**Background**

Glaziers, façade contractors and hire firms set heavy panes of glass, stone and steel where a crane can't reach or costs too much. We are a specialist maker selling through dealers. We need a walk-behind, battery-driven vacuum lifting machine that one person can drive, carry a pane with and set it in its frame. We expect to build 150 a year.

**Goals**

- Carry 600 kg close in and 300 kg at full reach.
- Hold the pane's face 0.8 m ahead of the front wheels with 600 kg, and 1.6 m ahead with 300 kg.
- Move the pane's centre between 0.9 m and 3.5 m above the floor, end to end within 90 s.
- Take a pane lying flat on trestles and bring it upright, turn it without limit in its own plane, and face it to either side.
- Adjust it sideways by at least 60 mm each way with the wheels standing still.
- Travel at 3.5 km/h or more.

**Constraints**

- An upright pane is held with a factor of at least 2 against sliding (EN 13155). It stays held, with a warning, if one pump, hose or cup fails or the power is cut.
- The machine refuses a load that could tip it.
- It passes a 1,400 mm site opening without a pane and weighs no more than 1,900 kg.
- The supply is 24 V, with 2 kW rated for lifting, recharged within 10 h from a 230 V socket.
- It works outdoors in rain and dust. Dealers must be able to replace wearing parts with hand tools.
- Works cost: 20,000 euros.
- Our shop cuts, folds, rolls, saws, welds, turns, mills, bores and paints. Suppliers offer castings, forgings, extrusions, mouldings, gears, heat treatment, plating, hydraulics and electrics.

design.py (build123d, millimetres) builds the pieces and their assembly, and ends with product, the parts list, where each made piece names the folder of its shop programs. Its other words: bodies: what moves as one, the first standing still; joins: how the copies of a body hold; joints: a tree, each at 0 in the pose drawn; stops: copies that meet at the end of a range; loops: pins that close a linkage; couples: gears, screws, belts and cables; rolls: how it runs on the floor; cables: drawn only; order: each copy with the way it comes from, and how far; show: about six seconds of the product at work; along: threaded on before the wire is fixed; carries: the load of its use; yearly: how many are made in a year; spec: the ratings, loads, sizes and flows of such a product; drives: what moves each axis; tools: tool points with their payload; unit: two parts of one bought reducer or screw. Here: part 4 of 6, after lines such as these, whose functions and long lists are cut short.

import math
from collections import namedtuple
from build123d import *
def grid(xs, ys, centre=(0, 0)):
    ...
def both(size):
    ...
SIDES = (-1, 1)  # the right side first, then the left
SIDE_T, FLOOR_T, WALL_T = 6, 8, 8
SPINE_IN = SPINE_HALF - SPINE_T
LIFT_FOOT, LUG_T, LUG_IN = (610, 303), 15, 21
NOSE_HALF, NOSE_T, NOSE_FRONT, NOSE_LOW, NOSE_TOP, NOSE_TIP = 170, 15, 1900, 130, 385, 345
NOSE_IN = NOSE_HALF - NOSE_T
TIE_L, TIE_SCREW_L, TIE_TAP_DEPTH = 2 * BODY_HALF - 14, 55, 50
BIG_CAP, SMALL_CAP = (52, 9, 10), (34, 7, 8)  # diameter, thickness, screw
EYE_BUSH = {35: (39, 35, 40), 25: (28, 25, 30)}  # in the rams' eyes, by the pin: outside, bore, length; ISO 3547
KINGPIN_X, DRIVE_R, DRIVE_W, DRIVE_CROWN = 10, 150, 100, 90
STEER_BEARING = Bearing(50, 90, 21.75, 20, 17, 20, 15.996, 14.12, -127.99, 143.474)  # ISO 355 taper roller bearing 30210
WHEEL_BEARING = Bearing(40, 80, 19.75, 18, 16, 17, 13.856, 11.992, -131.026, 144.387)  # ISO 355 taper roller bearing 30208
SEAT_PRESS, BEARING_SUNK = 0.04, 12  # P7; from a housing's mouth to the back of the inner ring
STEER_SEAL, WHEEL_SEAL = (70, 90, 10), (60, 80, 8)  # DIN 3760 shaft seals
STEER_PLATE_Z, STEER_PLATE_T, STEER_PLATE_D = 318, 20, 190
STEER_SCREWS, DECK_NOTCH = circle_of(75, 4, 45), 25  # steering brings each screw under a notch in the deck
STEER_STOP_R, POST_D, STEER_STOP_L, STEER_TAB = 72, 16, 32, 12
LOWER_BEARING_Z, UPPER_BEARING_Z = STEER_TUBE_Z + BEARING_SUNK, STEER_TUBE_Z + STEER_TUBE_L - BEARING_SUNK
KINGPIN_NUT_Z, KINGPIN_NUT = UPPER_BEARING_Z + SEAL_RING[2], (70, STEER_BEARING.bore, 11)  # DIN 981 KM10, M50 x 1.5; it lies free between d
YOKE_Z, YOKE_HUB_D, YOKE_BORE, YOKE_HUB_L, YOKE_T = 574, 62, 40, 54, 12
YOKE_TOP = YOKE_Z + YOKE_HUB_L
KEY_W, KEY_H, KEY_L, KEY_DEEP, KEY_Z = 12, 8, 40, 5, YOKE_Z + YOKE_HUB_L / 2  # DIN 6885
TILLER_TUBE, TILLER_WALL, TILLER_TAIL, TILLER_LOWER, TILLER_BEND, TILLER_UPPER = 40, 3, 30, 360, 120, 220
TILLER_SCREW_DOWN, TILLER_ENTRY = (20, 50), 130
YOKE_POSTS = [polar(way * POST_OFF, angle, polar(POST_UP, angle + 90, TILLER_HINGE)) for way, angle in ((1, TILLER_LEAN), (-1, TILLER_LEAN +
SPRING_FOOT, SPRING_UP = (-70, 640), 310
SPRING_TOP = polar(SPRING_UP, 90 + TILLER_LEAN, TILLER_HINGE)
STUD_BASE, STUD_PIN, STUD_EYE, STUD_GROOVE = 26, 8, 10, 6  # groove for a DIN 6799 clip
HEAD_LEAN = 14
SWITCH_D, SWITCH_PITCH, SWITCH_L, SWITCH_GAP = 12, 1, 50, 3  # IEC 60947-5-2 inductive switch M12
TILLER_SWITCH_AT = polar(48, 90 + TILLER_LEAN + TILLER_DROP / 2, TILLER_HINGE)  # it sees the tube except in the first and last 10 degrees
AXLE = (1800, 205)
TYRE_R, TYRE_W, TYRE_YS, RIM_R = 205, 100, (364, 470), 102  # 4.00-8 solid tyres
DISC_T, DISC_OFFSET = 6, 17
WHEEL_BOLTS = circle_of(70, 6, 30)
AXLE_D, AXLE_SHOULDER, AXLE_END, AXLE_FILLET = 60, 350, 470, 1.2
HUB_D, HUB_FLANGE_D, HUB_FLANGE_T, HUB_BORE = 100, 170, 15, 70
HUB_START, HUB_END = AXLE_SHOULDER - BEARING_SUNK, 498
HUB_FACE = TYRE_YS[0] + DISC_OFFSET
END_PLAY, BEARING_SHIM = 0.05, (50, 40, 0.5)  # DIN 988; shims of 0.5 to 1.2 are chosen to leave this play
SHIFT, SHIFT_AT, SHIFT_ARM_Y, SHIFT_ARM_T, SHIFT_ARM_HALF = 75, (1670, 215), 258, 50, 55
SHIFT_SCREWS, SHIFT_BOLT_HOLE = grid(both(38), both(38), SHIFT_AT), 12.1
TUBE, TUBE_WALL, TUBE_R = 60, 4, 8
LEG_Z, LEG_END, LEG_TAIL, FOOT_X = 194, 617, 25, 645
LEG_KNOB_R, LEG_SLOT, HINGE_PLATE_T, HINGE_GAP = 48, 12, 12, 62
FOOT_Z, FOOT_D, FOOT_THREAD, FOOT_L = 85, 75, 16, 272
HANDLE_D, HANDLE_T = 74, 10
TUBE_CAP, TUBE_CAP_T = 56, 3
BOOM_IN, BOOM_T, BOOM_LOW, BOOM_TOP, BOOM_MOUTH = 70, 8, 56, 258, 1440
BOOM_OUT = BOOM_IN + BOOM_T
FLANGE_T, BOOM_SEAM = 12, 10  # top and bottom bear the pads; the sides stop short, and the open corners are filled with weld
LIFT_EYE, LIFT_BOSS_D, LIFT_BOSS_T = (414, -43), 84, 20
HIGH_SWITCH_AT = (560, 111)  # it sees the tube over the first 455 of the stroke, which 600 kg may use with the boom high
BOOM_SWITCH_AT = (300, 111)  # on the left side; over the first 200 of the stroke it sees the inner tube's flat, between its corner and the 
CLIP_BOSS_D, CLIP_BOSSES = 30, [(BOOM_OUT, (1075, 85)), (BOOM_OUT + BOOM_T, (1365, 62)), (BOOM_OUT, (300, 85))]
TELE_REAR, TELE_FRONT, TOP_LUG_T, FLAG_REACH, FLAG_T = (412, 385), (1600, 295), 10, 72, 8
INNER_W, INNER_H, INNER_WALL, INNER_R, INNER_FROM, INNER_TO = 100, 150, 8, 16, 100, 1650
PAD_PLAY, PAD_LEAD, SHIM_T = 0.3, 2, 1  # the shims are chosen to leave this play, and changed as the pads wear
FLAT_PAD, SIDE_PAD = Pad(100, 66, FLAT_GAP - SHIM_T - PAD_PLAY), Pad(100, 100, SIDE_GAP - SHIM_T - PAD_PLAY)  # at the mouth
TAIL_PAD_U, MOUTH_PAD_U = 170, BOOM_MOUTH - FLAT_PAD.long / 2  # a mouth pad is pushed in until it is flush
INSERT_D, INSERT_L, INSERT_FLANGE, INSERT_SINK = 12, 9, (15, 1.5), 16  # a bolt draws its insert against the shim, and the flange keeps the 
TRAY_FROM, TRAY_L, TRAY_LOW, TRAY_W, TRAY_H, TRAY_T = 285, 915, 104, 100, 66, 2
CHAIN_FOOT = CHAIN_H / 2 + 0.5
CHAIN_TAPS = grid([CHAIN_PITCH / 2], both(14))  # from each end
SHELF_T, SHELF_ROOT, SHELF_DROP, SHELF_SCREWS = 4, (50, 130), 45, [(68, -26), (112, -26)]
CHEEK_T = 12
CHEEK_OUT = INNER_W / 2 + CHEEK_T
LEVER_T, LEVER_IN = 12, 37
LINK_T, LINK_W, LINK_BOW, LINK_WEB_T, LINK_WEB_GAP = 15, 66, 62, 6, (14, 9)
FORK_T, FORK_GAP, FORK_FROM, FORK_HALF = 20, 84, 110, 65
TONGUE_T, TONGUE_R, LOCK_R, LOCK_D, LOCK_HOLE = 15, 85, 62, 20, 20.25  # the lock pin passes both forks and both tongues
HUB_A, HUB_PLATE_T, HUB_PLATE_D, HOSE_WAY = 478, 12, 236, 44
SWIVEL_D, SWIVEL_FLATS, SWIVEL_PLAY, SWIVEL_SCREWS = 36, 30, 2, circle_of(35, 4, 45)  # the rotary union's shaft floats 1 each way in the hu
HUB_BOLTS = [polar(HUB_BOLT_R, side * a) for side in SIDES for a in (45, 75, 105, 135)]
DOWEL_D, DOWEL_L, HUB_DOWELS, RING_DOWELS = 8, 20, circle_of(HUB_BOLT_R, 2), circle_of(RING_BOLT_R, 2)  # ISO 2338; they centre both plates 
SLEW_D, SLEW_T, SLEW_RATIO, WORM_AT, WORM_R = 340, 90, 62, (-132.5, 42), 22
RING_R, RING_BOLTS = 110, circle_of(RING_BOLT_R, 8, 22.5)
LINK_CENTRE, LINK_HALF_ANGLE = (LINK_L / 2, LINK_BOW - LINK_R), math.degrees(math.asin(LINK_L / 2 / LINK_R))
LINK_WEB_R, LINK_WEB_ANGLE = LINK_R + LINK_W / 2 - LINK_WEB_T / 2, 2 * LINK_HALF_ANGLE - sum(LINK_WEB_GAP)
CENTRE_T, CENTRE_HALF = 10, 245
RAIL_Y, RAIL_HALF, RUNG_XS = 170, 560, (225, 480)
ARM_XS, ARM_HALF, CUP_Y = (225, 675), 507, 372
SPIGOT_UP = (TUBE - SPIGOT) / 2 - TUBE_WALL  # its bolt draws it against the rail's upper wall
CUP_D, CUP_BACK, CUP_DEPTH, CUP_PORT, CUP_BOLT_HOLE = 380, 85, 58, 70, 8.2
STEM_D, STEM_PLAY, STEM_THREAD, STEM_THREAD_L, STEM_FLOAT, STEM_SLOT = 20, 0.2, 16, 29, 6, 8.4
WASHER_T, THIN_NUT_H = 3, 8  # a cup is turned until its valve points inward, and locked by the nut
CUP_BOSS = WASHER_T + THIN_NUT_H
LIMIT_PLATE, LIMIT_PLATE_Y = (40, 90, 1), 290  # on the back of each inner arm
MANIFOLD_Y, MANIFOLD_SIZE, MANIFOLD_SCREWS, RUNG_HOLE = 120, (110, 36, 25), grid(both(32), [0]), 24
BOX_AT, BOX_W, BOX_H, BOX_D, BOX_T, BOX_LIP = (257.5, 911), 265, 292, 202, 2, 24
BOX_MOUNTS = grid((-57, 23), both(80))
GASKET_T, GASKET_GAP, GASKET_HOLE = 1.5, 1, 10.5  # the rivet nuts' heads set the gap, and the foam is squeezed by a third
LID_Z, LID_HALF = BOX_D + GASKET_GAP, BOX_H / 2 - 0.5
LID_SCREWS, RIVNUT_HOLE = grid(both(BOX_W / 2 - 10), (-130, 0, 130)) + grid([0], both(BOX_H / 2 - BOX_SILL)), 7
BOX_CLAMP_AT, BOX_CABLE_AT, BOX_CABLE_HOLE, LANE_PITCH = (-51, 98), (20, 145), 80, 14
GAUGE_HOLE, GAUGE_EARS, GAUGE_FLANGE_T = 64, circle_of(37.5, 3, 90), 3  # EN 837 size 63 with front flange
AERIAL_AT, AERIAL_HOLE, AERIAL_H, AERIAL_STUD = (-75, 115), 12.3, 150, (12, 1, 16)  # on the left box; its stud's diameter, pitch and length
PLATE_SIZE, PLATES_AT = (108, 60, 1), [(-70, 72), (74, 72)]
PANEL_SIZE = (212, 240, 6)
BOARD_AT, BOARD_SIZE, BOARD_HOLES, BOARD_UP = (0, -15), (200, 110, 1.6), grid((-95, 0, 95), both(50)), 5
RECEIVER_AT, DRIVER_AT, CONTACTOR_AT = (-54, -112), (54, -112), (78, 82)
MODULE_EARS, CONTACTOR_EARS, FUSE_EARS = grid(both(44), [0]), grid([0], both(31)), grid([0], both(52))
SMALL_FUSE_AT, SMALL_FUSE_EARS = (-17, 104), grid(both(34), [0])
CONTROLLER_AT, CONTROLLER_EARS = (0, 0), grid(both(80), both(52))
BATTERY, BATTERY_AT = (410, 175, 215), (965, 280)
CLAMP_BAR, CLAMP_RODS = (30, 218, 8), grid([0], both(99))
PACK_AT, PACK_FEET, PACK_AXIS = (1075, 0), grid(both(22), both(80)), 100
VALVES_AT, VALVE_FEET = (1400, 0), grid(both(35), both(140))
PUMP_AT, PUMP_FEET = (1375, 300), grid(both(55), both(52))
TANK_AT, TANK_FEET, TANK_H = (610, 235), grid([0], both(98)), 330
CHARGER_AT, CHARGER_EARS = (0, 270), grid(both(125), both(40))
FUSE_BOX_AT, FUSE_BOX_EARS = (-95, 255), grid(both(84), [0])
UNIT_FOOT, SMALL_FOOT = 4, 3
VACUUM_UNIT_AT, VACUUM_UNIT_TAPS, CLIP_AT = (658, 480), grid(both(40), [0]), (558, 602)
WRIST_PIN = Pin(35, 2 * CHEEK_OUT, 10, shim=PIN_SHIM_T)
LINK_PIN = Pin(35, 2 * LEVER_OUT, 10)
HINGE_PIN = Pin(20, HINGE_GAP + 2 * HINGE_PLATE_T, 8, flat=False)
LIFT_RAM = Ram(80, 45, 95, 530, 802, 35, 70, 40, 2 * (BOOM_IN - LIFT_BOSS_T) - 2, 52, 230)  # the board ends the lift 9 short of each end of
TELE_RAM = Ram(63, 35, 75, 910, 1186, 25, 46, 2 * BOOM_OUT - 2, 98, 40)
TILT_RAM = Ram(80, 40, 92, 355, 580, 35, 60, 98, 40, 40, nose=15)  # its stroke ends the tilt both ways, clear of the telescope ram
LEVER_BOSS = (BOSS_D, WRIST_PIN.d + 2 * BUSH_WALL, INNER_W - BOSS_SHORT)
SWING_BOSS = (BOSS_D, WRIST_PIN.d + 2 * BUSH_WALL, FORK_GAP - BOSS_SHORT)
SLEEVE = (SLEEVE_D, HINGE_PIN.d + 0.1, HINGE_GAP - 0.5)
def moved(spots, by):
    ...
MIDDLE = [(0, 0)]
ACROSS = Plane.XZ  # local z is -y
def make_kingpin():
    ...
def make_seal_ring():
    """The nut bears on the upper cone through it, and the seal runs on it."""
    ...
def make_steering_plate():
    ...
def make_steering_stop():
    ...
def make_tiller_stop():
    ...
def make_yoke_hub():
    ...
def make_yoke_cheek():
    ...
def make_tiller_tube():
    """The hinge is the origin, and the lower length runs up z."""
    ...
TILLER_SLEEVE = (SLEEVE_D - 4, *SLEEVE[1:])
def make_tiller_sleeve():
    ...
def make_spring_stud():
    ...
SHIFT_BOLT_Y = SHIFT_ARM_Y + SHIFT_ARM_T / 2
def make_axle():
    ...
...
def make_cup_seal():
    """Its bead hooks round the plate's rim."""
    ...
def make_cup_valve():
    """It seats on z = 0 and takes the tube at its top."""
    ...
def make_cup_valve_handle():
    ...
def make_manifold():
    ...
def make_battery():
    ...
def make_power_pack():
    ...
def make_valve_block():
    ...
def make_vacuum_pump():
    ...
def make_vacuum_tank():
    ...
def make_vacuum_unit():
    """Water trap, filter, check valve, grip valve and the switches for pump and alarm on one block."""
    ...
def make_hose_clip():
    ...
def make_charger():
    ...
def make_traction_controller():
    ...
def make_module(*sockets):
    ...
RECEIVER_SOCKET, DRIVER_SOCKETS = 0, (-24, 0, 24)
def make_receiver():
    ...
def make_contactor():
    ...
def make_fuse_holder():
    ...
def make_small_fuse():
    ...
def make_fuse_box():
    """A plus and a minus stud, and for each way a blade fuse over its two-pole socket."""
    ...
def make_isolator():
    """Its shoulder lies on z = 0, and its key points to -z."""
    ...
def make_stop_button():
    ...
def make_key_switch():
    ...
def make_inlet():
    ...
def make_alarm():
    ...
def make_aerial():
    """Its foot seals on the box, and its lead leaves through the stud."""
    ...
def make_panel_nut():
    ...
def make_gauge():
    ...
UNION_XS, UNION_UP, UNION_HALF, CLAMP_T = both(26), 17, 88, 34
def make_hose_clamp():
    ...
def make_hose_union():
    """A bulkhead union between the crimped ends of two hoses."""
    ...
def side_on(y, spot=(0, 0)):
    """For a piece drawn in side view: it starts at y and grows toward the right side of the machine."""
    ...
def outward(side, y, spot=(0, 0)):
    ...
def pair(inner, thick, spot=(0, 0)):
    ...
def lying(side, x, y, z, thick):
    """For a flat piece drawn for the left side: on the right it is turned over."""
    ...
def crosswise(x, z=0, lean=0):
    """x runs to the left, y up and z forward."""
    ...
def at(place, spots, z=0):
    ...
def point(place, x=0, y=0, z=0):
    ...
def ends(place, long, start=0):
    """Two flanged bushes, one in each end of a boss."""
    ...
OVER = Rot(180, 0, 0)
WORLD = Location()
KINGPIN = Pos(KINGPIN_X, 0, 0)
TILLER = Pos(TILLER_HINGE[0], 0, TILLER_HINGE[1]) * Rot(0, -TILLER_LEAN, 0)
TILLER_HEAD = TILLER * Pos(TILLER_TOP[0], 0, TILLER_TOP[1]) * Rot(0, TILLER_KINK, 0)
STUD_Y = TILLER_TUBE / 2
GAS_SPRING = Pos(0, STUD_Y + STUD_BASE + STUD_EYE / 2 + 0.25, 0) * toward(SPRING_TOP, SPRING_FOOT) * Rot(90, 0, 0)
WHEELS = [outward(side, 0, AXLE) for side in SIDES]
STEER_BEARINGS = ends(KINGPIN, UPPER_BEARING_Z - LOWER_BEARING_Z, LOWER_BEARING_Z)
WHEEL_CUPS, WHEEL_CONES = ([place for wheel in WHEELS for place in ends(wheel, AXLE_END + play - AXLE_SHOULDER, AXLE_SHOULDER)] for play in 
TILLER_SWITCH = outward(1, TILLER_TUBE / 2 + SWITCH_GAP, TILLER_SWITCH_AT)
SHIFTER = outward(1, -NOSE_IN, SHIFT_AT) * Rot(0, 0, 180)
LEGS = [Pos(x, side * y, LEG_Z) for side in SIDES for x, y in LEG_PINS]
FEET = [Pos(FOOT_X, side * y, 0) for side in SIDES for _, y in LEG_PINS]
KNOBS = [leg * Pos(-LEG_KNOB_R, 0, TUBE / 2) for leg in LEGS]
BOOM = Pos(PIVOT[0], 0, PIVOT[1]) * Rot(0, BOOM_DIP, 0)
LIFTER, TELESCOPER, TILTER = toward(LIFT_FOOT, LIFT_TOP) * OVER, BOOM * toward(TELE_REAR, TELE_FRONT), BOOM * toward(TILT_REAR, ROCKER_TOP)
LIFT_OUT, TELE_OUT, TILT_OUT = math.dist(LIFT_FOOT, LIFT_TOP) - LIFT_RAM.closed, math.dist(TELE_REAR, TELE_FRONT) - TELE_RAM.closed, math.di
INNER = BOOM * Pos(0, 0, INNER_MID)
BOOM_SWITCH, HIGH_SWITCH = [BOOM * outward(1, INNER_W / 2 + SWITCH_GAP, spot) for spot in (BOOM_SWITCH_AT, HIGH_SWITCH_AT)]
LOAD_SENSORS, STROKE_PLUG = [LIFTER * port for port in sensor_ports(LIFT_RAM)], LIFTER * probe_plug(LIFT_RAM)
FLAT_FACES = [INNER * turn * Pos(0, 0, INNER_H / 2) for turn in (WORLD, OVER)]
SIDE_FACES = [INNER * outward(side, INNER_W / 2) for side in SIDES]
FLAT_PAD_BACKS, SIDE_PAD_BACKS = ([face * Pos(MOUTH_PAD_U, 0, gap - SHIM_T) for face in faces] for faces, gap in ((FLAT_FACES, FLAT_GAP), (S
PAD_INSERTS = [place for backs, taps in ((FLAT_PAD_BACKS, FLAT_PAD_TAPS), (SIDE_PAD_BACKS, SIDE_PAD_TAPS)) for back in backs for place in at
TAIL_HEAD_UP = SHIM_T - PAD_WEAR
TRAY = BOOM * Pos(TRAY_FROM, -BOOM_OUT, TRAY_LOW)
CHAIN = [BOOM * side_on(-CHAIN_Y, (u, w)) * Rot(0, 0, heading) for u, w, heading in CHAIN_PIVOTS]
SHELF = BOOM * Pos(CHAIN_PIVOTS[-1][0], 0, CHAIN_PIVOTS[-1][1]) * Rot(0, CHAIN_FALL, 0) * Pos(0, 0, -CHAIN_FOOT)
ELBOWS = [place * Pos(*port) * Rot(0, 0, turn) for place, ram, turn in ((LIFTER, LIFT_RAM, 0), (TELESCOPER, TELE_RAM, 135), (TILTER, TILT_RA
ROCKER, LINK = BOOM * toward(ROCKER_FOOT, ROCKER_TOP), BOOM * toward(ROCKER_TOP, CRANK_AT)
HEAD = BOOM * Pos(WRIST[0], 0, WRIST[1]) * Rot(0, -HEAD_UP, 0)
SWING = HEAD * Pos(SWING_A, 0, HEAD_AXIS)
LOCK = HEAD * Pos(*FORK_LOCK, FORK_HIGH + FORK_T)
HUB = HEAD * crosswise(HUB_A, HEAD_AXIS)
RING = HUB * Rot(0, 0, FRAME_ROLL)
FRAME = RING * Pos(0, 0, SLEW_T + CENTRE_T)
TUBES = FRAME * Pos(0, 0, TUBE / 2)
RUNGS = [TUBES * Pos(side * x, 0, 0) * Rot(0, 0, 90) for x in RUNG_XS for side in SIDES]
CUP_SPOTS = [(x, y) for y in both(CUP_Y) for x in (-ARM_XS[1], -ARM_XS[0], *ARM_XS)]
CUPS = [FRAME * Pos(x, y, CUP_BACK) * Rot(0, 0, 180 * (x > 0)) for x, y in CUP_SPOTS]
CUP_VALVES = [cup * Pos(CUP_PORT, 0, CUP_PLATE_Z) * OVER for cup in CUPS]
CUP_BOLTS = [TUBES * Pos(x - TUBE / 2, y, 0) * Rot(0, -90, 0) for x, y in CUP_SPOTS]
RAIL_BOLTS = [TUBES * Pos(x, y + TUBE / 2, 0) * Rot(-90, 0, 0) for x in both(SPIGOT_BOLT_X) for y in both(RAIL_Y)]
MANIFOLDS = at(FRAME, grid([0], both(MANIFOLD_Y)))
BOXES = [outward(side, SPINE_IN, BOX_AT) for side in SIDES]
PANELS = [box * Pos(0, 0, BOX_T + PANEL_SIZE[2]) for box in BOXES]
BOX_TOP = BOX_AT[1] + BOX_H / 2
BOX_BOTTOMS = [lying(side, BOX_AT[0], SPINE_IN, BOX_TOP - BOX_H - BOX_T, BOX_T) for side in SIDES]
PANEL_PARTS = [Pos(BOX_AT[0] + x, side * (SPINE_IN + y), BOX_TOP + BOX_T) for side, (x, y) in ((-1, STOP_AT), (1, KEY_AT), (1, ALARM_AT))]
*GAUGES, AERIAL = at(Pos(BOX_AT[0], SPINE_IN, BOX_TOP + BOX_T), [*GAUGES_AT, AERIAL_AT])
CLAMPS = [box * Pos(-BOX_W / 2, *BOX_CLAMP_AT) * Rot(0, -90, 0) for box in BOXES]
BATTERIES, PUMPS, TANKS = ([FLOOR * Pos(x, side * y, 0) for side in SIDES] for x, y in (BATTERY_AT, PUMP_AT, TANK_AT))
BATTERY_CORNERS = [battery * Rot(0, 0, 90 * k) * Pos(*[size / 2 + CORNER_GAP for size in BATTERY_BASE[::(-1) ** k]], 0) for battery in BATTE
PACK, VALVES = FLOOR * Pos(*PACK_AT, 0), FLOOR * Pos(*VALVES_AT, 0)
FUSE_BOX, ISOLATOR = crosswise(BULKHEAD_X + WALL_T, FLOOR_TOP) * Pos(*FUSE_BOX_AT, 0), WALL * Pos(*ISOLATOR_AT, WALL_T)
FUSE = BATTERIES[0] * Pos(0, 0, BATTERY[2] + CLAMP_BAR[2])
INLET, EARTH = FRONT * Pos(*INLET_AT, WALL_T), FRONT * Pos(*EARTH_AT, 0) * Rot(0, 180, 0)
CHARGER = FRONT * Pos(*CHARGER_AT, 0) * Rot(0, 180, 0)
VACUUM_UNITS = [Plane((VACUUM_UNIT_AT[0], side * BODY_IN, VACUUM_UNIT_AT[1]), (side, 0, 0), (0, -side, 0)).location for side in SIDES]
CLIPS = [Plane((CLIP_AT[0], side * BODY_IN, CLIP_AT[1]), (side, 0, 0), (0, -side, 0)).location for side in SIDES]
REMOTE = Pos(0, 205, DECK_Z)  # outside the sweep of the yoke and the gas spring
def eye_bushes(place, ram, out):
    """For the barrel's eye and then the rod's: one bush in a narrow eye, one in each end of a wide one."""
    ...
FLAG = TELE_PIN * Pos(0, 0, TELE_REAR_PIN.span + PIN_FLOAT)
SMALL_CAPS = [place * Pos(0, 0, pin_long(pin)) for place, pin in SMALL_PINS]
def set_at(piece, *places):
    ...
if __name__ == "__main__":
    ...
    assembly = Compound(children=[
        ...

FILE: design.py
        *set_at(make_sunk_screw(8, 25), *[cap * Pos(0, 0, SMALL_CAP[1]) for cap in SMALL_CAPS], FLAG * Pos(0, 0, FLAG_T)),  # Small cap screw
        # steering
        *set_at(make_bearing_outer_ring(STEER_BEARING), *[place * Pos(0, 0, STEER_BEARING.wide) * OVER for place in STEER_BEARINGS]),  # Steering cup
        *set_at(make_bearing_inner_ring(STEER_BEARING), *[place * Pos(0, 0, STEER_BEARING.wide) * OVER for place in STEER_BEARINGS]),  # Steering cone
        *set_at(make_shaft_seal(STEER_SEAL), *[place * Pos(0, 0, -BEARING_SUNK) for place in STEER_BEARINGS]),  # Steering seal
        KINGPIN * Pos(0, 0, UPPER_BEARING_Z) * make_seal_ring(),  # Seal ring-1
        KINGPIN * make_kingpin(),  # Kingpin-1
        KINGPIN * Pos(0, 0, STEER_PLATE_Z) * make_steering_plate(),  # Steering plate-1
        KINGPIN * Pos(STEER_STOP_R, 0, STEER_PLATE_Z) * make_steering_stop(),  # Steering stop-1
        KINGPIN * Pos(YOKE_BORE / 2 - KEY_DEEP, 0, KEY_Z) * Rot(0, 90, 0) * make_key(),  # Key-1
        KINGPIN * Pos(0, 0, YOKE_Z) * make_yoke_hub(),  # Yoke hub-1
        *set_at(make_yoke_cheek(), *pair(YOKE_HUB_D / 2, YOKE_T)),  # Yoke cheek
        *set_at(make_tiller_stop(), *[side_on(HINGE_PIN.span / 2, spot) for spot in YOKE_POSTS]),  # Tiller stop
        KINGPIN * Pos(0, 0, KINGPIN_NUT_Z) * make_shaft_nut(),  # Kingpin nut-1
        KINGPIN * Pos(0, 0, YOKE_TOP) * make_circlip(),  # Yoke clip-1
        *set_at(make_proximity_switch(), TILLER_SWITCH, BOOM_SWITCH, HIGH_SWITCH),  # Proximity switch
        *set_at(make_switch_nut(), outward(1, YOKE_HUB_D / 2 + YOKE_T, TILLER_SWITCH_AT), BOOM * outward(1, BOOM_OUT, BOOM_SWITCH_AT), BOOM * outward(1, BOOM_OUT, HIGH_SWITCH_AT)),  # Switch nut
        KINGPIN * make_drive_case(),  # Drive case-1
        KINGPIN * make_drive_rotor(),  # Drive rotor-1
        KINGPIN * make_drive_gear(),  # Drive gear-1
        KINGPIN * make_drive_brake(),  # Drive brake-1
        side_on(0, (KINGPIN_X, DRIVE_R)) * make_drive_rim(),  # Drive rim-1
        side_on(0, (KINGPIN_X, DRIVE_R)) * make_drive_tyre(),  # Drive tyre-1
        *set_at(make_sunk_screw(10, 30), *at(KINGPIN, STEER_SCREWS, STEER_PLATE_Z + STEER_PLATE_T)),  # Drive screw
        # tiller
        TILLER * make_tiller_tube(),  # Tiller tube-1
        TILLER * side_on(TILLER_SLEEVE[2] / 2) * make_tiller_sleeve(),  # Tiller sleeve-1
        TILLER * Pos(TILLER_TUBE / 2, 0, TILLER_ENTRY) * Rot(0, -90, 0) * make_grommet(POST_D, POST_D, TILLER_WALL),  # Tiller grommet-1
        *set_at(make_spring_stud(), outward(1, STUD_Y, SPRING_FOOT), outward(1, STUD_Y, SPRING_TOP)),  # Spring stud
        *set_at(make_e_clip(), *[outward(1, STUD_Y + STUD_BASE + STUD_EYE + 0.52, spot) for spot in (SPRING_FOOT, SPRING_TOP)]),  # Spring clip
        GAS_SPRING * make_strut_tube(),  # Gas spring tube-1
        GAS_SPRING * Pos(SPRING_L - STRUT_L, 0, 0) * make_strut_rod(),  # Gas spring rod-1
        TILLER_HEAD * make_head_shell(),  # Tiller head-1
        *set_at(make_head_grip(), *[TILLER_HEAD * Rot(0, -HEAD_LEAN, 0) * Plane((0, 0, 0), (0, side, 0), (side, 0, 0)).location for side in SIDES]),  # Tiller grip
        *set_at(make_throttle(), *[TILLER_HEAD * outward(side, 66, GRIP_HIGH[::2]) * Rot(0, 0, 90 + 90 * side) for side in SIDES]),  # Throttle
        TILLER_HEAD * Pos(leaning(215), 0, 215) * make_belly_button(),  # Belly button-1
        *set_at(make_button_screw(6, 12), *[TILLER_HEAD * outward(1, TILLER_TUBE / 2, (0, -down)) for down in TILLER_SCREW_DOWN]),  # Tiller screw
        REMOTE * make_remote(),  # Remote control-1
        # front axle
        side_on(0, AXLE) * make_axle(),  # Axle-1
        side_on(-SHIFT_ARM_Y) * make_shift_arm(),  # Shift arm-1
        Pos(AXLE[0], -SHIFT_BOLT_Y, AXLE[1] + SHIFT_ARM_HALF) * make_socket_screw(12, 130),  # Shift arm bolt-1
        Pos(AXLE[0], -SHIFT_BOLT_Y, AXLE[1] - SHIFT_ARM_HALF) * OVER * make_lock_nut(12),  # Shift arm nut-1
        SHIFTER * make_shift_barrel(),  # Shift ram barrel-1
        SHIFTER * make_shift_rod(),  # Shift ram rod-1
        *set_at(make_hex_bolt(10, 30), *[side_on(-NOSE_HALF, spot) for spot in SHIFT_SCREWS]),  # Shift ram bolt
        side_on(-SHIFT_ARM_Y - SHIFT_ARM_T, SHIFT_AT) * make_sunk_screw(12, 70),  # Shift rod screw-1
        *set_at(make_wheel_hub(), *[wheel * Pos(0, 0, HUB_START) for wheel in WHEELS]),  # Wheel hub
        *set_at(make_bearing_outer_ring(WHEEL_BEARING), *[place * Pos(0, 0, WHEEL_BEARING.wide) * OVER for place in WHEEL_CUPS]),  # Bearing cup
        *set_at(make_bearing_inner_ring(WHEEL_BEARING), *[place * Pos(0, 0, WHEEL_BEARING.wide) * OVER for place in WHEEL_CONES]),  # Bearing cone
        *set_at(make_shaft_seal(WHEEL_SEAL), *[wheel * Pos(0, 0, HUB_START) for wheel in WHEELS]),  # Shaft seal
        *set_at(make_bearing_spacer(), *[wheel * Pos(0, 0, AXLE_SHOULDER + WHEEL_BEARING.cone) for wheel in WHEELS]),  # Bearing spacer
        *set_at(make_ring(*BEARING_SHIM), *[wheel * Pos(0, 0, AXLE_SHOULDER + WHEEL_BEARING.cone + BEARING_SPACER[2]) for wheel in WHEELS]),  # Bearing shim
        *set_at(make_wheel_flange(), *[wheel * Pos(0, 0, HUB_FACE - HUB_FLANGE_T) for wheel in WHEELS]),  # Wheel flange
        *set_at(make_wheel_spacer(), *[wheel * Pos(0, 0, HUB_FACE + DISC_T) for wheel in WHEELS]),  # Wheel spacer
        *set_at(make_front_rim(), *[wheel * Pos(0, 0, y) for wheel in WHEELS for y in TYRE_YS]),  # Front rim
        *set_at(make_front_tyre(), *[wheel * Pos(0, 0, y) for wheel in WHEELS for y in TYRE_YS]),  # Front tyre
        *set_at(make_hex_bolt(12, 130), *[place for wheel in WHEELS for place in at(wheel, WHEEL_BOLTS, TYRE_YS[1] + DISC_OFFSET + DISC_T)]),  # Wheel bolt
        *set_at(make_hub_cap(), *[wheel * Pos(0, 0, HUB_END) for wheel in WHEELS]),  # Hub cap
        # stabilisers
        *set_at(make_inner_leg(), *LEGS[::2]),  # Inner leg
        *set_at(make_outer_leg(), *LEGS[1::2]),  # Outer leg
        *set_at(make_leg_sleeve(), *[leg * Pos(0, 0, TUBE / 2 - SLEEVE[2]) for leg in LEGS]),  # Leg sleeve
        *set_at(make_foot_nut(), *[foot * Pos(0, 0, LEG_Z - TUBE / 2) for foot in FEET]),  # Foot nut
        *set_at(make_knob_nut(), *[leg * Pos(-LEG_KNOB_R, 0, -TUBE / 2) for leg in LEGS]),  # Knob nut
        *set_at(make_tube_cap(), *[foot * crosswise(LEG_END - TUBE_CAP_T - FOOT_X, LEG_Z) for foot in FEET], *[TUBES * Pos(x, math.copysign(ARM_HALF, y), 0) * Rot(math.copysign(90, -y), 0, 0) for x, y in CUP_SPOTS]),  # Tube cap
        *set_at(make_knurled_screw(), *KNOBS),  # Leg knob
        *set_at(make_levelling_foot(), *[foot * Pos(0, 0, FOOT_Z) for foot in FEET]),  # Foot
        *set_at(make_foot_handle(), *[foot * Pos(0, 0, FOOT_Z + FOOT_L - HANDLE_T) for foot in FEET]),  # Foot handle
        *set_at(make_thin_nut(), *[foot * Pos(0, 0, FOOT_Z + FOOT_L - HANDLE_T - THIN_NUT_H) for foot in FEET]),  # Handle nut
        # outer boom
        *set_at(make_boom_side(), *[BOOM * place for place in pair(BOOM_IN, BOOM_T)]),  # Boom side
        BOOM * make_boom_top(),  # Boom top-1
        BOOM * Pos(0, 0, BOOM_LOW) * make_boom_bottom(),  # Boom bottom-1
        *set_at(make_pivot_doubler(), *[BOOM * place for place in pair(BOOM_OUT, BOOM_T)]),  # Pivot doubler
        *set_at(make_lift_boss(), *[BOOM * place for place in pair(BOOM_IN - LIFT_BOSS_T, LIFT_BOSS_T, LIFT_EYE)]),  # Lift boss
        *set_at(make_clip_boss(), *[BOOM * outward(-1, y, spot) for y, spot in CLIP_BOSSES]),  # Clip boss
        *set_at(make_top_lug(), *[BOOM * place for place in pair(BOOM_OUT, TOP_LUG_T)]),  # Top lug
        *set_at(make_collar_side(), *[BOOM * place for place in pair(BOOM_OUT, BOOM_T)]),  # Collar side
        *set_at(make_collar_flat(), BOOM * Pos(0, 0, BOOM_TOP), BOOM * Pos(0, 0, BOOM_LOW - BOOM_T)),  # Collar flat
        *set_at(make_flat_mouth_pad(), *[back * OVER for back in FLAT_PAD_BACKS]),  # Flat mouth pad
        *set_at(make_side_mouth_pad(), *[back * OVER for back in SIDE_PAD_BACKS]),  # Side mouth pad
        *set_at(make_flat_mouth_shim(), *FLAT_PAD_BACKS),  # Flat mouth shim
        *set_at(make_side_mouth_shim(), *SIDE_PAD_BACKS),  # Side mouth shim
        *set_at(make_insert(), *PAD_INSERTS),  # Pad insert
        *set_at(make_hex_bolt(8, 30), *[insert * Pos(0, 0, SHIM_T + FLANGE_T + BOOM_T) for insert in PAD_INSERTS[:8]]),  # Flat pad bolt
        *set_at(make_hex_bolt(8, 25), *[insert * Pos(0, 0, SHIM_T + 2 * BOOM_T) for insert in PAD_INSERTS[8:]]),  # Pad bolt
        TRAY * make_chain_tray(),  # Chain tray-1
        *set_at(make_button_screw(6, 10), *[BOOM * side_on(-BOOM_OUT - TRAY_T, spot) for spot in TRAY_TAPS]),  # Tray screw
        CHAIN[0] * make_chain_link(foot=1),  # Chain fixed end-1
        *set_at(make_chain_link(), *CHAIN[1:-2:2]),  # Chain link
        *set_at(make_chain_link(separator=True), *CHAIN[2:-2:2]),  # Chain separator link
        CHAIN[-2] * make_chain_link(foot=-1),  # Chain moving end-1
        *set_at(make_button_screw(6, 10), *[place * OVER for place in at(TRAY, CHAIN_TRAY_HOLES)]),  # Chain screw
        *set_at(make_button_screw(6, 12), *[place * OVER for place in at(SHELF, SHELF_HOLES, -SHELF_T)]),  # Shelf screw
        *set_at(make_button_screw(8, 12), *[SHELF * side_on(-CHEEK_OUT - SHELF_T, spot) for spot in SHELF_SCREWS]),  # Shelf bolt
        # rams
        LIFTER * make_barrel(LIFT_RAM, sensed=True),  # Lift ram barrel-1
        LIFTER * Pos(LIFT_OUT, 0, 0) * make_rod(LIFT_RAM, sensed=True),  # Lift ram rod-1
        LIFTER * make_stroke_sensor(LIFT_RAM),  # Lift stroke sensor-1
        TELESCOPER * make_barrel(TELE_RAM),  # Telescope ram barrel-1
        TELESCOPER * Pos(TELE_OUT, 0, 0) * make_rod(TELE_RAM),  # Telescope ram rod-1
        TILTER * make_barrel(TILT_RAM),  # Tilt ram barrel-1
        TILTER * Pos(TILT_OUT, 0, 0) * make_rod(TILT_RAM),  # Tilt ram rod-1
        *set_at(make_hose_elbow(), *ELBOWS),  # Hose elbow
        *set_at(make_ring(*EYE_BUSH[LIFT_RAM.pin]), *eye_bushes(LIFTER, LIFT_RAM, LIFT_OUT), *eye_bushes(TILTER, TILT_RAM, TILT_OUT)),  # Eye bush
        *set_at(make_ring(*EYE_BUSH[TELE_RAM.pin]), *eye_bushes(TELESCOPER, TELE_RAM, TELE_OUT)),  # Small eye bush
        *set_at(make_load_sensor(), *LOAD_SENSORS),  # Load sensor
        # inner boom and tilt linkage
        INNER * make_inner_tube(),  # Inner tube-1
        *set_at(make_tail_shim(), *[face * Pos(TAIL_PAD_U, 0, 0) for face in FLAT_FACES + SIDE_FACES]),  # Tail shim
        *set_at(make_flat_tail_pad(), *[face * Pos(TAIL_PAD_U, 0, SHIM_T) for face in FLAT_FACES]),  # Flat tail pad
        *set_at(make_side_tail_pad(), *[face * Pos(TAIL_PAD_U, 0, SHIM_T) for face in SIDE_FACES]),  # Side tail pad
        *set_at(make_sunk_screw(8, 20), *[place for face in FLAT_FACES for place in at(face, TAIL_TAPS, FLAT_PAD.thick + TAIL_HEAD_UP)]),  # Flat tail screw
        *set_at(make_sunk_screw(8, 30), *[place for face in SIDE_FACES for place in at(face, TAIL_TAPS, SIDE_PAD.thick + TAIL_HEAD_UP)]),  # Side tail screw
        *set_at(make_nose_cheek(), *[BOOM * place for place in pair(INNER_W / 2, CHEEK_T)]),  # Nose cheek
        SHELF * make_chain_shelf(),  # Chain shelf-1
        *set_at(make_rocker_plate(), *[ROCKER * place for place in pair(LEVER_IN, LEVER_T)]),  # Rocker plate
        *set_at(make_lever_boss(), *[frame * side_on(LEVER_BOSS[2] / 2) for frame in (ROCKER, HEAD)]),  # Lever boss
        *set_at(make_flanged_bush(WRIST_PIN.d), *[place for frame in (ROCKER, HEAD) for place in ends(frame * side_on(LEVER_BOSS[2] / 2), LEVER_BOSS[2])], *ends(SWING, SWING_BOSS[2], -SWING_BOSS[2] / 2)),  # Wrist bush
        *set_at(make_link_plate(), *[LINK * place for place in pair(LUG_IN, LINK_T)]),  # Link plate
        LINK * side_on(0, LINK_CENTRE) * Rot(0, 0, 180 - LINK_HALF_ANGLE + LINK_WEB_GAP[1]) * Pos(0, -LINK_WEB_R, 0) * make_link_web(),  # Link web-1
        *set_at(make_ring(LINK_SEAT, LINK_PIN.d, LINK_T), *[LINK * place for eye in LINK_EYES for place in pair(LUG_IN, LINK_T, eye)]),  # Link bush
        # wrist
        *set_at(make_wrist_cheek(), *[HEAD * place for place in pair(LEVER_IN, LEVER_T)]),  # Wrist cheek
        *set_at(make_fork_plate(), HEAD * Pos(0, 0, FORK_LOW - FORK_T), HEAD * Pos(0, 0, FORK_HIGH)),  # Fork plate
        LOCK * make_lock_pin(),  # Swing lock pin-1
        *set_at(make_tongue_plate(), SWING * Pos(0, 0, 1 - FORK_GAP / 2), SWING * Pos(0, 0, FORK_GAP / 2 - 1 - TONGUE_T)),  # Tongue plate
        SWING * Pos(0, 0, -SWING_BOSS[2] / 2) * make_swing_boss(),  # Swing boss-1
        HUB * Pos(0, 0, -HUB_PLATE_T) * make_hub_plate(),  # Hub plate-1
        *set_at(make_socket_screw(12, 25), *[place * OVER for place in at(HUB, HUB_BOLTS, -HUB_PLATE_T)]),  # Hub bolt
        HUB * make_slew_housing(),  # Slewing housing-1
        RING * make_slew_ring(),  # Slewing ring-1
        HUB * make_slew_worm(),  # Slewing worm-1
        HUB * make_slew_motor(),  # Slewing motor-1
        *set_at(make_dowel(), *at(HUB, HUB_DOWELS, -DOWEL_L / 2), *at(RING, RING_DOWELS, SLEW_T - DOWEL_L / 2)),  # Slewing dowel
        HUB * make_swivel_shaft(),  # Rotary union shaft-1
        FRAME * make_swivel_body(),  # Rotary union body-1
        *set_at(make_socket_screw(5, 16), *at(FRAME, SWIVEL_SCREWS, SWIVEL_FLANGE_T)),  # Union screw
        # cup frame
        FRAME * Pos(0, 0, -CENTRE_T) * make_centre_plate(),  # Centre plate-1
        *set_at(make_socket_screw(12, 25), *at(FRAME, RING_BOLTS)),  # Ring bolt
        *set_at(make_rail(), *at(TUBES, grid([0], both(RAIL_Y)))),  # Rail
        *set_at(make_rung(), *RUNGS),  # Rung
        *set_at(make_grommet(RUNG_HOLE, RUNG_HOLE, TUBE_WALL), *[rung * outward(side, TUBE / 2) * OVER for side in SIDES for rung in RUNGS]),  # Rung grommet
        *set_at(make_inner_arm(), *[TUBES * Pos(x, 0, 0) * Rot(0, 0, 90 * side) for side in SIDES for x in both(ARM_XS[0])]),  # Inner arm
        *set_at(make_outer_arm(), *[TUBES * Pos(x, 0, 0) * Rot(0, 0, 90) for x in both(ARM_XS[1])]),  # Outer arm
        *set_at(make_spigot(), *[TUBES * Pos(side * (ARM_XS[1] - TUBE / 2), y + SPIGOT_UP, 0) * Rot(0, 90 + 90 * side, 0) for side in SIDES for y in both(RAIL_Y)]),  # Spigot
        *set_at(make_socket_screw(8, 12), *RAIL_BOLTS),  # Rail bolt
        *set_at(make_limit_plate(), *at(FRAME, [(x, y) for y in both(LIMIT_PLATE_Y) for x in both(ARM_XS[0])], -LIMIT_PLATE[2])),  # Limit plate
        *set_at(make_cup_stem(), *at(FRAME, CUP_SPOTS)),  # Cup stem
        *set_at(make_cup_spring(), *at(FRAME, CUP_SPOTS, TUBE)),  # Cup spring
        *set_at(make_ring(30, 17, WASHER_T), *CUPS),  # Stem washer
        *set_at(make_thin_nut(), *[cup * Pos(0, 0, WASHER_T) for cup in CUPS]),  # Stem nut
        *set_at(make_shoulder_screw(), *CUP_BOLTS),  # Cup bolt
        *set_at(make_lock_nut(6), *[bolt * Pos(0, 0, -TUBE) * OVER for bolt in CUP_BOLTS]),  # Cup nut
        *set_at(make_cup_plate(), *CUPS),  # Cup plate
        *set_at(make_cup_seal(), *CUPS),  # Cup seal
        *set_at(make_cup_valve(), *CUP_VALVES),  # Cup valve
        *set_at(make_cup_valve_handle(), *CUP_VALVES),  # Cup valve handle
        *set_at(make_manifold(), *MANIFOLDS),  # Manifold
        *set_at(make_socket_screw(5, 35), *at(FRAME, MANIFOLD_TAPS, MANIFOLD_SIZE[2])),  # Manifold screw
        # boxes
        *set_at(make_box_shell(), *BOXES),  # Box shell
        *set_at(make_box_bottom(), *BOX_BOTTOMS),  # Box bottom
        lying(-1, BOX_AT[0], SPINE_IN, BOX_TOP, BOX_T) * make_stop_box_top(),  # Stop box top-1
        lying(1, BOX_AT[0], SPINE_IN, BOX_TOP, BOX_T) * make_gauge_box_top(),  # Gauge box top-1
        *set_at(make_box_frame(), *[box * Pos(0, 0, BOX_D - BOX_T) for box in BOXES]),  # Box frame
        *set_at(make_cable_entry(), *[bottom * Pos(*BOX_CABLE_AT, 0) for bottom in BOX_BOTTOMS]),  # Cable entry
        *set_at(make_rivet_nut(), *[place for box in BOXES for place in at(box, LID_SCREWS, BOX_D)]),  # Lid nut

        *set_at(make_lid_gasket(), *[box * Pos(0, 0, LID_Z - GASKET_T) for box in BOXES]),  # Lid gasket
        *set_at(make_box_lid(), *[box * Pos(0, 0, LID_Z) for box in BOXES]),  # Box lid
        *set_at(make_button_screw(5, 16), *[place for box in BOXES for place in at(box, LID_SCREWS, LID_Z + BOX_T)]),  # Lid screw
        *set_at(make_data_plate(), *at(BOXES[0], PLATES_AT, LID_Z + BOX_T)),  # Data plate
        PANELS[0] * Pos(0, 0, -PANEL_SIZE[2]) * make_control_panel(),  # Control panel-1
        PANELS[1] * Pos(0, 0, -PANEL_SIZE[2]) * make_traction_panel(),  # Traction panel-1
        *set_at(make_button_screw(8, 16), *[place for panel in PANELS for place in at(panel, BOX_MOUNTS)]),  # Box screw
        PANELS[0] * Pos(*BOARD_AT, BOARD_UP) * make_control_board(),  # Control board-1
        *set_at(make_ring(6, 3.2, BOARD_UP), *at(PANELS[0], BOARD_POSTS)),  # Board spacer
        *set_at(make_socket_screw(3, 10), *at(PANELS[0], BOARD_POSTS, BOARD_UP + BOARD_SIZE[2])),  # Board screw
        PANELS[0] * Pos(*RECEIVER_AT, 0) * make_receiver(),  # Receiver-1
        PANELS[0] * Pos(*DRIVER_AT, 0) * make_module(*DRIVER_SOCKETS),  # Slewing driver-1
        PANELS[0] * Pos(*CONTACTOR_AT, 0) * make_contactor(),  # Contactor-1
        PANELS[0] * Pos(*SMALL_FUSE_AT, 0) * make_small_fuse(),  # Slewing fuse-1
        PANELS[1] * Pos(*CONTROLLER_AT, 0) * make_traction_controller(),  # Traction controller-1
        *set_at(make_socket_screw(5, 8), *at(PANELS[0], CONTROL_TAPS, SMALL_FOOT), *at(PANELS[1], TRACTION_TAPS, SMALL_FOOT)),  # Panel screw
        PANEL_PARTS[0] * make_stop_button(),  # Stop button-1
        PANEL_PARTS[1] * make_key_switch(),  # Key switch-1
        PANEL_PARTS[2] * make_alarm(),  # Vacuum alarm-1
        AERIAL * make_aerial(),  # Aerial-1
        AERIAL * Pos(0, 0, -BOX_T) * OVER * make_switch_nut(),  # Aerial nut-1
        INLET * make_inlet(),  # Charging inlet-1
        EARTH * make_earth_tag(),  # Earth tag-1
        EARTH * Pos(0, 0, TAG_T) * make_socket_screw(6, 8),  # Earth screw-1
        *set_at(make_panel_nut(), *[place * Pos(0, 0, -BOX_T) * OVER for place in PANEL_PARTS], *[place * Pos(0, 0, -WALL_T) * OVER for place in (INLET, ISOLATOR)]),  # Panel nut
        *set_at(make_gauge(), *GAUGES),  # Vacuum gauge
        *set_at(make_socket_screw(3, 10), *[place for gauge in GAUGES for place in at(gauge, GAUGE_EARS, GAUGE_FLANGE_T)]),  # Gauge screw
        *set_at(make_lock_nut(3), *[place * OVER for gauge in GAUGES for place in at(gauge, GAUGE_EARS, -BOX_T)]),  # Gauge nut
        *set_at(make_hose_clamp(), *CLAMPS),  # Hose clamp
        *set_at(make_hose_union(), *[clamp * side_on(0, (x, UNION_UP)) for clamp in CLAMPS for x in UNION_XS]),  # Hose union
        *set_at(make_button_screw(6, 16), *[clamp * Pos(0, 0, -BOX_T) * OVER for clamp in CLAMPS]),  # Clamp screw
        # in the body
        *set_at(make_battery(), *BATTERIES),  # Battery
        *set_at(make_battery_corner(), *BATTERY_CORNERS),  # Battery corner
        *set_at(make_battery_bar(), *[place * Pos(0, 0, BATTERY[2]) for place in BATTERIES]),  # Battery bar
        *set_at(make_stud(8, 250), *[place for battery in BATTERIES for place in at(battery, CLAMP_RODS, 250 - FLOOR_T)]),  # Battery rod
        *set_at(make_lock_nut(8), *[place for battery in BATTERIES for place in at(battery, CLAMP_RODS, BATTERY[2] + CLAMP_BAR[2])]),  # Battery nut
        FUSE * make_fuse_holder(),  # Main fuse-1
        FUSE_BOX * make_fuse_box(),  # Fuse box-1
        ISOLATOR * make_isolator(),  # Isolator-1
        *set_at(make_socket_screw(5, 8), *at(FUSE, FUSE_EARS, SMALL_FOOT), *at(FUSE_BOX, FUSE_BOX_EARS, SMALL_FOOT)),  # Fuse screw
        PACK * make_power_pack(),  # Power pack-1
        VALVES * make_valve_block(),  # Valve block-1
        *set_at(make_vacuum_tank(), *TANKS),  # Vacuum tank
        *set_at(make_socket_screw(8, 12), *at(PACK, PACK_FEET, UNIT_FOOT), *at(VALVES, VALVE_FEET, UNIT_FOOT), *[place for tank in TANKS for place in at(tank, TANK_FEET, UNIT_FOOT)]),  # Floor screw
        *set_at(make_vacuum_pump(), *PUMPS),  # Vacuum pump
        CHARGER * make_charger(),  # Charger-1
        *set_at(make_socket_screw(6, 12), *[place for pump in PUMPS for place in at(pump, PUMP_FEET, UNIT_FOOT)], *at(CHARGER, CHARGER_EARS, UNIT_FOOT)),  # Unit screw
        *set_at(make_vacuum_unit(), *VACUUM_UNITS),  # Vacuum unit
        *set_at(make_button_screw(6, 16), *[place * OVER for unit in VACUUM_UNITS for place in at(unit, VACUUM_UNIT_TAPS, -SIDE_T)]),  # Vacuum unit screw
        *set_at(make_hose_clip(), *CLIPS),  # Hose clip
        *set_at(make_button_screw(6, 10), *[clip * Pos(0, 0, UNIT_FOOT) for clip in CLIPS]),  # Clip screw
    ])


# ================================================================ The product
S355, S235, DC01, CRMO, ACETAL = "structural steel S355", "mild steel S235", "steel DC01", "alloy steel 42CrMo4", "acetal (POM)"
PINK, BLACK, WHITE, ZINC, CHAIN_BLACK = "#d88c90 paint", "#26282a paint", "#ecece6 paint", "zinc steel", "#222428 plastic"


def made(material, finish, *names):
    return {name: {"folder": name.lower().replace(" ", "_"), "material": material, "finish": finish} for name in names}


def standard(size, *names, **more):
    return {name: {"bought": size, **more} for name in names}


def unit(sold_as, **parts):
    """Each part: material, finish, grams and, if it has any, threads."""
    return {name.replace("_", " "): {"bought": sold_as, **dict(zip(("material", "finish", "grams", "threads"), data))} for name, data in parts.items()}


PITCH = {5: 0.8, 6: 1, 8: 1.25, 10: 1.5, 12: 1.75, G14: 1.337, 16: 2, 22: 1.5, 50: 1.5}


def threads(d, spots, z0, z1, male=False, place=WORLD, pitch=None):
    return [{"male": male, "d": d, "pitch": pitch or PITCH[d], "from": point(place, x, y, z0), "to": point(place, x, y, z1)} for x, y in spots]


def ram_unit(name, ram, barrel, rod, more=(), options="", **parts):
    sold_as = f"hydraulic cylinder {ram.bore}/{ram.rod} x {ram.stroke} with load-holding valves 4:1 set at 230 bar, {options}eye ends with grease nipples, 180 bar"
    ports = [thread for x, y, z in ram_ports(ram) for thread in threads(G14, [(x, y)], z, z - 13)]
    return unit(sold_as, **{f"{name}_ram_barrel": ("steel", BLACK, barrel, [*ports, *more]), f"{name}_ram_rod": ("steel, hard chromed", "chrome", rod)}, **parts)


PANEL_THREAD = threads(22, MIDDLE, 0, -16, True)
PIECES = {
    **made(S355, PINK, "Floor", "Side plate", "Rear wall", "Front wall", "Bulkhead", "Chassis beam", "Hinge rib", "Mast brace", "Sill", "Battery corner", "Ram lug", "Spine plate", "Deck plate", "Tail plate", "Steering tube", "Mast plate", "Mast back", "Mast front", "Mast boss",
           "Nose plate", "Bumper plate", "Axle housing", "Hinge plate", "Inner leg", "Outer leg", "Leg sleeve", "Foot nut", "Knob nut", "Tube cap", "Boom side", "Boom top", "Boom bottom", "Pivot doubler", "Top lug",
           "Collar side", "Collar flat", "Lever boss", "Link plate", "Link web", "Wrist cheek", "Fork plate", "Tongue plate", "Swing boss", "Hub plate", "Centre plate", "Rail", "Rung", "Inner arm",
           "Outer arm", "Spigot", "Lift boss", "Clip boss", "Pin keeper"),
    **made(S355, BLACK, "Kingpin", "Steering plate", "Steering stop", "Yoke hub", "Yoke cheek", "Tiller stop", "Tiller tube", "Tiller sleeve", "Spring stud", "Shift arm", "Wheel hub", "Wheel flange", "Inner tube", "Nose cheek",
           "Rocker plate"),
    **made(S235, BLACK, "Counterweight", "Inner counterweight", "Chain shelf"),
    **made(S235, ZINC, "Tie rod", "Big cap", "Small cap", "Pin flag", "Foot handle", "Control panel", "Traction panel", "Battery bar"),
    **made(S355, "steel", "Bearing spacer", "Seal ring"),
    **made(CRMO, ZINC, "Cup stem"),
    **made(CRMO, "chrome", "Axle", "Pivot pin", "Lift pin", "Ram foot pin", "Wrist pin", "Link pin", "Hinge pin", "Telescope front pin", "Telescope rear pin"),
    **made(DC01, ZINC, "Tail shim", "Flat mouth shim", "Side mouth shim"),
    **made("foam", "black rubber", "Lid gasket"),
    **made(DC01, BLACK, "Bonnet", "Box shell", "Box bottom", "Stop box top", "Gauge box top", "Box frame", "Box lid"),
    **made(DC01, WHITE, "Chain tray"),
    **made("aluminium 5052-H32", BLACK, "Cover top"),
    **made("aluminium 6063-T6", BLACK, "Cover rim"),
    **made("aluminium 5052-H32", WHITE, "Data plate", "Limit plate"),
    **made("aluminium 6061-T6", "aluminium", "Wheel spacer"),
    **made(ACETAL, "white plastic", "Flat mouth pad", "Side mouth pad", "Flat tail pad", "Side tail pad"),
    **made("stainless steel 304", "stainless steel", "Cup spring"),
    **made("FR4", "green", "Control board"),
    **standard("ISO7380 M5x16", "Lid screw", finish=ZINC),
    **standard("ISO7380 M6x10", "Cover screw", finish=ZINC),
    **standard("ISO7380 M6x10", "Tray screw", "Chain screw", "Clip screw"),
    **standard("ISO7380 M6x12", "Bonnet screw", "Tiller screw", "Shelf screw"),
    **standard("ISO7380 M6x16", "Clamp screw", "Vacuum unit screw"),
    **standard("ISO7380 M8x12", "Shelf bolt"),
    **standard("ISO7380 M8x16", "Box screw"),
    **standard("ISO10642 M8x20", "Flat tail screw"),
    **standard("ISO10642 M8x25", "Small cap screw"),
    **standard("ISO10642 M8x30", "Side tail screw"),
    **standard("ISO10642 M10x25", "Big cap screw", finish="blackened steel"),
    **standard("ISO10642 M10x30", "Drive screw"),
    **standard(f"ISO10642 M10x{TIE_SCREW_L}", "Tie rod screw", finish=ZINC),
    **standard("ISO10642 M12x70", "Shift rod screw"),
    **standard("ISO4762 M3x10", "Board screw", "Gauge screw"),
    **standard("ISO4762 M5x8", "Panel screw", "Fuse screw"),
    **standard("ISO4762 M5x16", "Union screw"),
    **standard("ISO4762 M5x35", "Manifold screw"),
    **standard("ISO4762 M6x8", "Earth screw"),
    **standard("ISO4762 M6x12", "Unit screw"),
    **standard("ISO4762 M8x12", "Floor screw", "Rail bolt"),
    **standard("ISO4762 M8x16", "Flag screw", finish="blackened steel"),
    **standard("ISO4762 M12x130", "Shift arm bolt"),
    **standard("ISO4762 M12x25", "Hub bolt", "Ring bolt", finish="blackened steel"),
    **standard("ISO4017 M8x25", "Pad bolt"),
    **standard("ISO4017 M8x30", "Flat pad bolt"),
    **standard("ISO4017 M10x30", "Shift ram bolt"),
    **standard("ISO4017 M12x130", "Wheel bolt", finish="blackened steel"),
    **standard("ISO10511 M3", "Gauge nut"),
    **standard("ISO7040 M6", "Cup nut"),
    **standard("ISO7040 M8", "Battery nut"),
    **standard("ISO7040 M12", "Shift arm nut"),
    **standard("ISO4035 M16", "Handle nut", "Stem nut"),
    **standard("ISO7089 16", "Stem washer"),
    **standard(f"ISO2338 {DOWEL_D}x{DOWEL_L}", "Slewing dowel"),
    **standard("DIN6799 6", "Spring clip"),
    **standard("ROD M8x250", "Battery rod"),
    **unit("flanged knurled insert M8 for plastics, 12 x 9, flange 15", Pad_insert=("steel", ZINC, 5, threads(8, MIDDLE, 0, -INSERT_L))),
    **standard("circlip DIN 471 40 x 1.75", "Yoke clip", material="spring steel", finish="blackened steel", grams=6, flexible=True),
    **unit("shim ring DIN 988 40 x 50 x 0.5", Bearing_shim=("steel", "steel", 2.8)),
    **unit("shim ring DIN 988 35 x 45 x 1", Big_pin_shim=("steel", "steel", 4.9)),
    **unit("shim ring DIN 988 25 x 35 x 1", Small_pin_shim=("steel", "steel", 3.7)),
    **unit("blind rivet nut M5, flat head, sheet 0.5-3, steel", Lid_nut=("zinc steel", ZINC, 1.96, threads(RIVNUT_D, MIDDLE, RIVNUT_HT + RIVNUT_TL - RIVNUT_L, RIVNUT_HT - RIVNUT_L))),
    **unit("crimped earth tag for an M6 screw, 1.5 mm2", Earth_tag=("copper, tinned", "tin", 1)),
    **unit("socket shoulder screw, shoulder 8 x 60, M6 thread", Cup_bolt=("steel", "blackened steel", 31, threads(6, MIDDLE, -TUBE, -TUBE - 11, True))),
    **unit("flanged wrapped composite bush 40 x 44 x 26", Pivot_bush=("steel with bronze and PTFE lining", "bronze", 62)),
    **unit("flanged wrapped composite bush 35 x 39 x 26", Wrist_bush=("steel with bronze and PTFE lining", "bronze", 55)),
    **unit("wrapped composite bush 35 x 39 x 15", Link_bush=("steel with bronze and PTFE lining", "bronze", 27)),
    **unit("wrapped composite bush 60 x 65 x 40", Axle_bush=("steel with bronze and PTFE lining", "bronze", 150)),
    **unit("wrapped composite bush 35 x 39 x 40, with grease pockets", Eye_bush=("steel with bronze and POM lining", "bronze", 68)),
    **unit("wrapped composite bush 25 x 28 x 30, with grease pockets", Small_eye_bush=("steel with bronze and POM lining", "bronze", 27)),
    **unit("taper roller bearing 30210, 50 x 90 x 21.75", Steering_cup=("bearing steel 100Cr6", "ground steel", 165), Steering_cone=("bearing steel 100Cr6", "ground steel", 375)),
    **unit("rotary shaft seal 70 x 90 x 10, type A, nbr", Steering_seal=("rubber NBR", "black rubber", 39)),
    **unit("taper roller bearing 30208, 40 x 80 x 19.75", Bearing_cup=("bearing steel 100Cr6", "ground steel", 139), Bearing_cone=("bearing steel 100Cr6", "ground steel", 281)),
    **unit("rotary shaft seal 60 x 80 x 8, type A, nbr", Shaft_seal=("rubber NBR", "black rubber", 28)),
    **unit("parallel key DIN 6885 A 12 x 8 x 40", Key=("steel C45", "steel", 28)),
    **unit("slotted shaft nut KM10 M50x1.5, self-locking", Kingpin_nut=("steel", ZINC, 140, threads(KINGPIN_NUT[1], MIDDLE, 0, KINGPIN_NUT[2]))),
    **unit("inductive proximity switch M12x1, 24 V, NPN, normally open, quasi-flush, range 6 mm", Proximity_switch=("brass", "nickel", 25, threads(SWITCH_D, MIDDLE, 0, SWITCH_L - 6, True, pitch=SWITCH_PITCH))),
    **standard("hex lock nut M12x1", "Switch nut", "Aerial nut", material="brass", finish="nickel", grams=4, threads=threads(SWITCH_D, MIDDLE, 0, 4, pitch=SWITCH_PITCH)),
    **unit("pressure transmitter 250 bar, G1/4, 24 V, 4 to 20 mA", Load_sensor=("stainless steel", "stainless steel", 80, threads(G14, MIDDLE, 0, -11, True))),
    **unit("rubber grommet for a 110 x 56 slot, 8 mm panel", Wall_grommet=("rubber EPDM", "black rubber", 20)),
    **unit("rubber grommet for a 50 mm hole, 8 mm panel", Front_grommet=("rubber EPDM", "black rubber", 9)),
    **unit("rubber grommet for a 16 mm hole, 3 mm panel", Tiller_grommet=("rubber EPDM", "black rubber", 1)),
    **unit("rubber cable entry plate for an 80 mm hole, 21 membranes for cables of 5 to 11 mm, with strain relief", Cable_entry=("rubber EPDM", "black rubber", 28)),
    **unit("rubber grommet for a 24 mm hole, 4 mm panel", Rung_grommet=("rubber EPDM", "black rubber", 2)),
    **unit("horizontal drive wheel 300 x 100, crowned, with two-stage 25:1 gearbox, 24 V 1.2 kW brushless motor, Hall sensors, spring brake and a cable duct in its flange",
           Drive_case=("cast iron", "#303238 paint", 19000, threads(10, STEER_SCREWS, STEER_PLATE_Z, STEER_PLATE_Z - DRIVE_FLANGE_T)), Drive_rotor=("steel", "steel", 4500), Drive_gear=("steel", "steel", 2000), Drive_brake=("steel", BLACK, 3500),
           Drive_rim=("cast iron", BLACK, 6000), Drive_tyre=("rubber NR", "#3a3a3e rubber", 4000)),
    **unit("gas spring with eyes 8/18, stroke 150, length 385, 400 N", Gas_spring_tube=("steel", BLACK, 133), Gas_spring_rod=("steel, hard chromed", "chrome", 95)),
    **unit("tiller head 24 V with butterfly throttle, belly button and horn; brass inserts M6", Tiller_head=("PA6-GF30", "#55565e plastic", 900, threads(6, [(0, -down) for down in TILLER_SCREW_DOWN], -17, -6, place=ACROSS.location)),
           Tiller_grip=("PA6-GF30", "black plastic", 220), Throttle=("PA6", "#f0b030 plastic", 40), Belly_button=("PA6", "#c8304a plastic", 90)),
    **unit("radio remote control transmitter, 12 two-step buttons and a stop button", Remote_control=("ABS", "#e09a18 plastic", 350)),
    **unit("hydraulic cylinder 50/30 x 150, front flange, 180 bar", Shift_ram_barrel=("steel", BLACK, 4200, threads(10, moved(SHIFT_SCREWS, (-SHIFT_AT[0], -SHIFT_AT[1])), 0, SHIFT_FLANGE_T)),
           Shift_ram_rod=("steel, hard chromed", "chrome", 1800, threads(12, MIDDLE, NOSE_IN - SHIFT_ARM_Y, NOSE_IN - SHIFT_ARM_Y + 26))),
    **ram_unit("Lift", LIFT_RAM, 18900, 11400, [thread for port in sensor_ports(LIFT_RAM) for thread in threads(G14, MIDDLE, 0, -14, place=port)],
               "hand lowering screw, built-in stroke sensor 24 V 4 to 20 mA, ", Lift_stroke_sensor=("stainless steel", "stainless steel", 400)),
    **ram_unit("Telescope", TELE_RAM, 16500, 10000),
    **ram_unit("Tilt", TILT_RAM, 11000, 6700),
    **unit("banjo elbow with hollow bolt G1/4 for DN6 hose", Hose_elbow=("steel", ZINC, 85, threads(G14, MIDDLE, 0, -10, True))),
    **unit("solid rubber wheel 4.00-8 on a steel rim, 6 holes on 140, 950 kg", Front_rim=("steel", "#56626e paint", 4600), Front_tyre=("rubber NR", "#303236 rubber", 10500)),
    **unit("pressed grease cap 80", Hub_cap=("steel", ZINC, 140)),
    **unit("levelling foot M16 x 240, steel base 75, 1500 kg", Foot=("steel", ZINC, 950, threads(FOOT_THREAD, MIDDLE, 34, FOOT_L, True))),
    **unit("high knurled screw DIN 464 M10x30", Leg_knob=("steel", ZINC, 115, threads(10, MIDDLE, 0, -30, True))),
    **unit("cable drag chain 34 x 59, pitch 45, R75, 39 links; end brackets with steel nuts and tie bars", Chain_link=("PA6-GF30", CHAIN_BLACK, 43), Chain_separator_link=("PA6-GF30", CHAIN_BLACK, 44),
           **{f"Chain_{end}_end": ("PA6-GF30", CHAIN_BLACK, 55, threads(6, CHAIN_TAPS, -way * CHAIN_FOOT, way * (10 - CHAIN_FOOT), place=ACROSS.location)) for end, way in (("fixed", 1), ("moving", -1))}),
    **unit(f"ball lock pin {LOCK_D} x {LOCK_GRIP}, precipitation hardened", Swing_lock_pin=("stainless steel 17-4PH", "stainless steel", 480)),
    **unit("two-passage rotary union for vacuum, flanged, with long shaft and 8 mm push-in ports", Rotary_union_body=("aluminium", "aluminium", 320), Rotary_union_shaft=("stainless steel", "stainless steel", 1350)),
    **unit("enclosed slewing drive, worm gearbox 62:1 on a ball race, with 24 V 250 W braked DC gear motor", Slewing_housing=("ductile iron", PINK, 15000, threads(12, HUB_BOLTS, 0, 17)),
           Slewing_ring=("steel", "steel", 11000, threads(12, RING_BOLTS, SLEW_T, SLEW_T - 24)), Slewing_worm=("steel", "steel", 1700), Slewing_motor=("steel", PINK, 2200)),
    **unit("vacuum suction cup 380 mm, white silicone on aluminium, M16, G1/4, 6200 N at 0.6 bar",
           Cup_plate=("aluminium", "aluminium", 2400, threads(STEM_THREAD, MIDDLE, CUP_BOSS, CUP_TAP_END) + threads(G14, [(CUP_PORT, 0)], CUP_PLATE_Z, CUP_PLATE_Z + CUP_PLATE_T)), Cup_seal=("silicone", "#e8eaec rubber", 1550)),
    **unit("mini ball valve G1/4 with 8 mm push-in end, T handle", Cup_valve=("brass", "nickel", 70, threads(G14, MIDDLE, 0, -9, True)), Cup_valve_handle=("aluminium", "red paint", 7)),
    **unit("push-in manifold, one in and four out, 8 mm tube", Manifold=("aluminium", "aluminium", 200)),
    **unit("nylon spacer 6 x 3.2 x 5", Board_spacer=("PA6", "white plastic", 0.1)),
    **unit("radio receiver 24 V, 433 MHz, 12 channels, with SMA aerial socket, a 10 A safety stop relay and a two-button release relay", Receiver=("ABS", "#e09a18 plastic", 180)),
    **unit("whip aerial 433 MHz, sealed stud mount M12x1, with RG58 lead and SMA plug", Aerial=("TPU on brass", "black plastic", 70, threads(AERIAL_STUD[0], MIDDLE, 0, -AERIAL_STUD[2], True, pitch=AERIAL_STUD[1]))),
    **unit("reversing DC motor driver 24 V 20 A with brake output", Slewing_driver=("aluminium", "aluminium", 220)),
    **unit("DC contactor 24 V 200 A", Contactor=("PA6-GF30", "black plastic", 650)),
    **unit("bolt-in fuse 200 A with holder", Main_fuse=("PA6-GF30", "black plastic", 140)),
    **unit("bolt-in fuse 30 A with holder", Slewing_fuse=("PA6-GF30", "black plastic", 40)),
    **unit("four-way blade fuse box with minus bar; fuses 5, 5, 7.5 and 25 A", Fuse_box=("PA6-GF30", "black plastic", 210)),
    **unit("battery isolator switch 24 V 250 A with removable key, for a 22 mm hole", Isolator=("PA6-GF30", "black plastic", 280, PANEL_THREAD)),
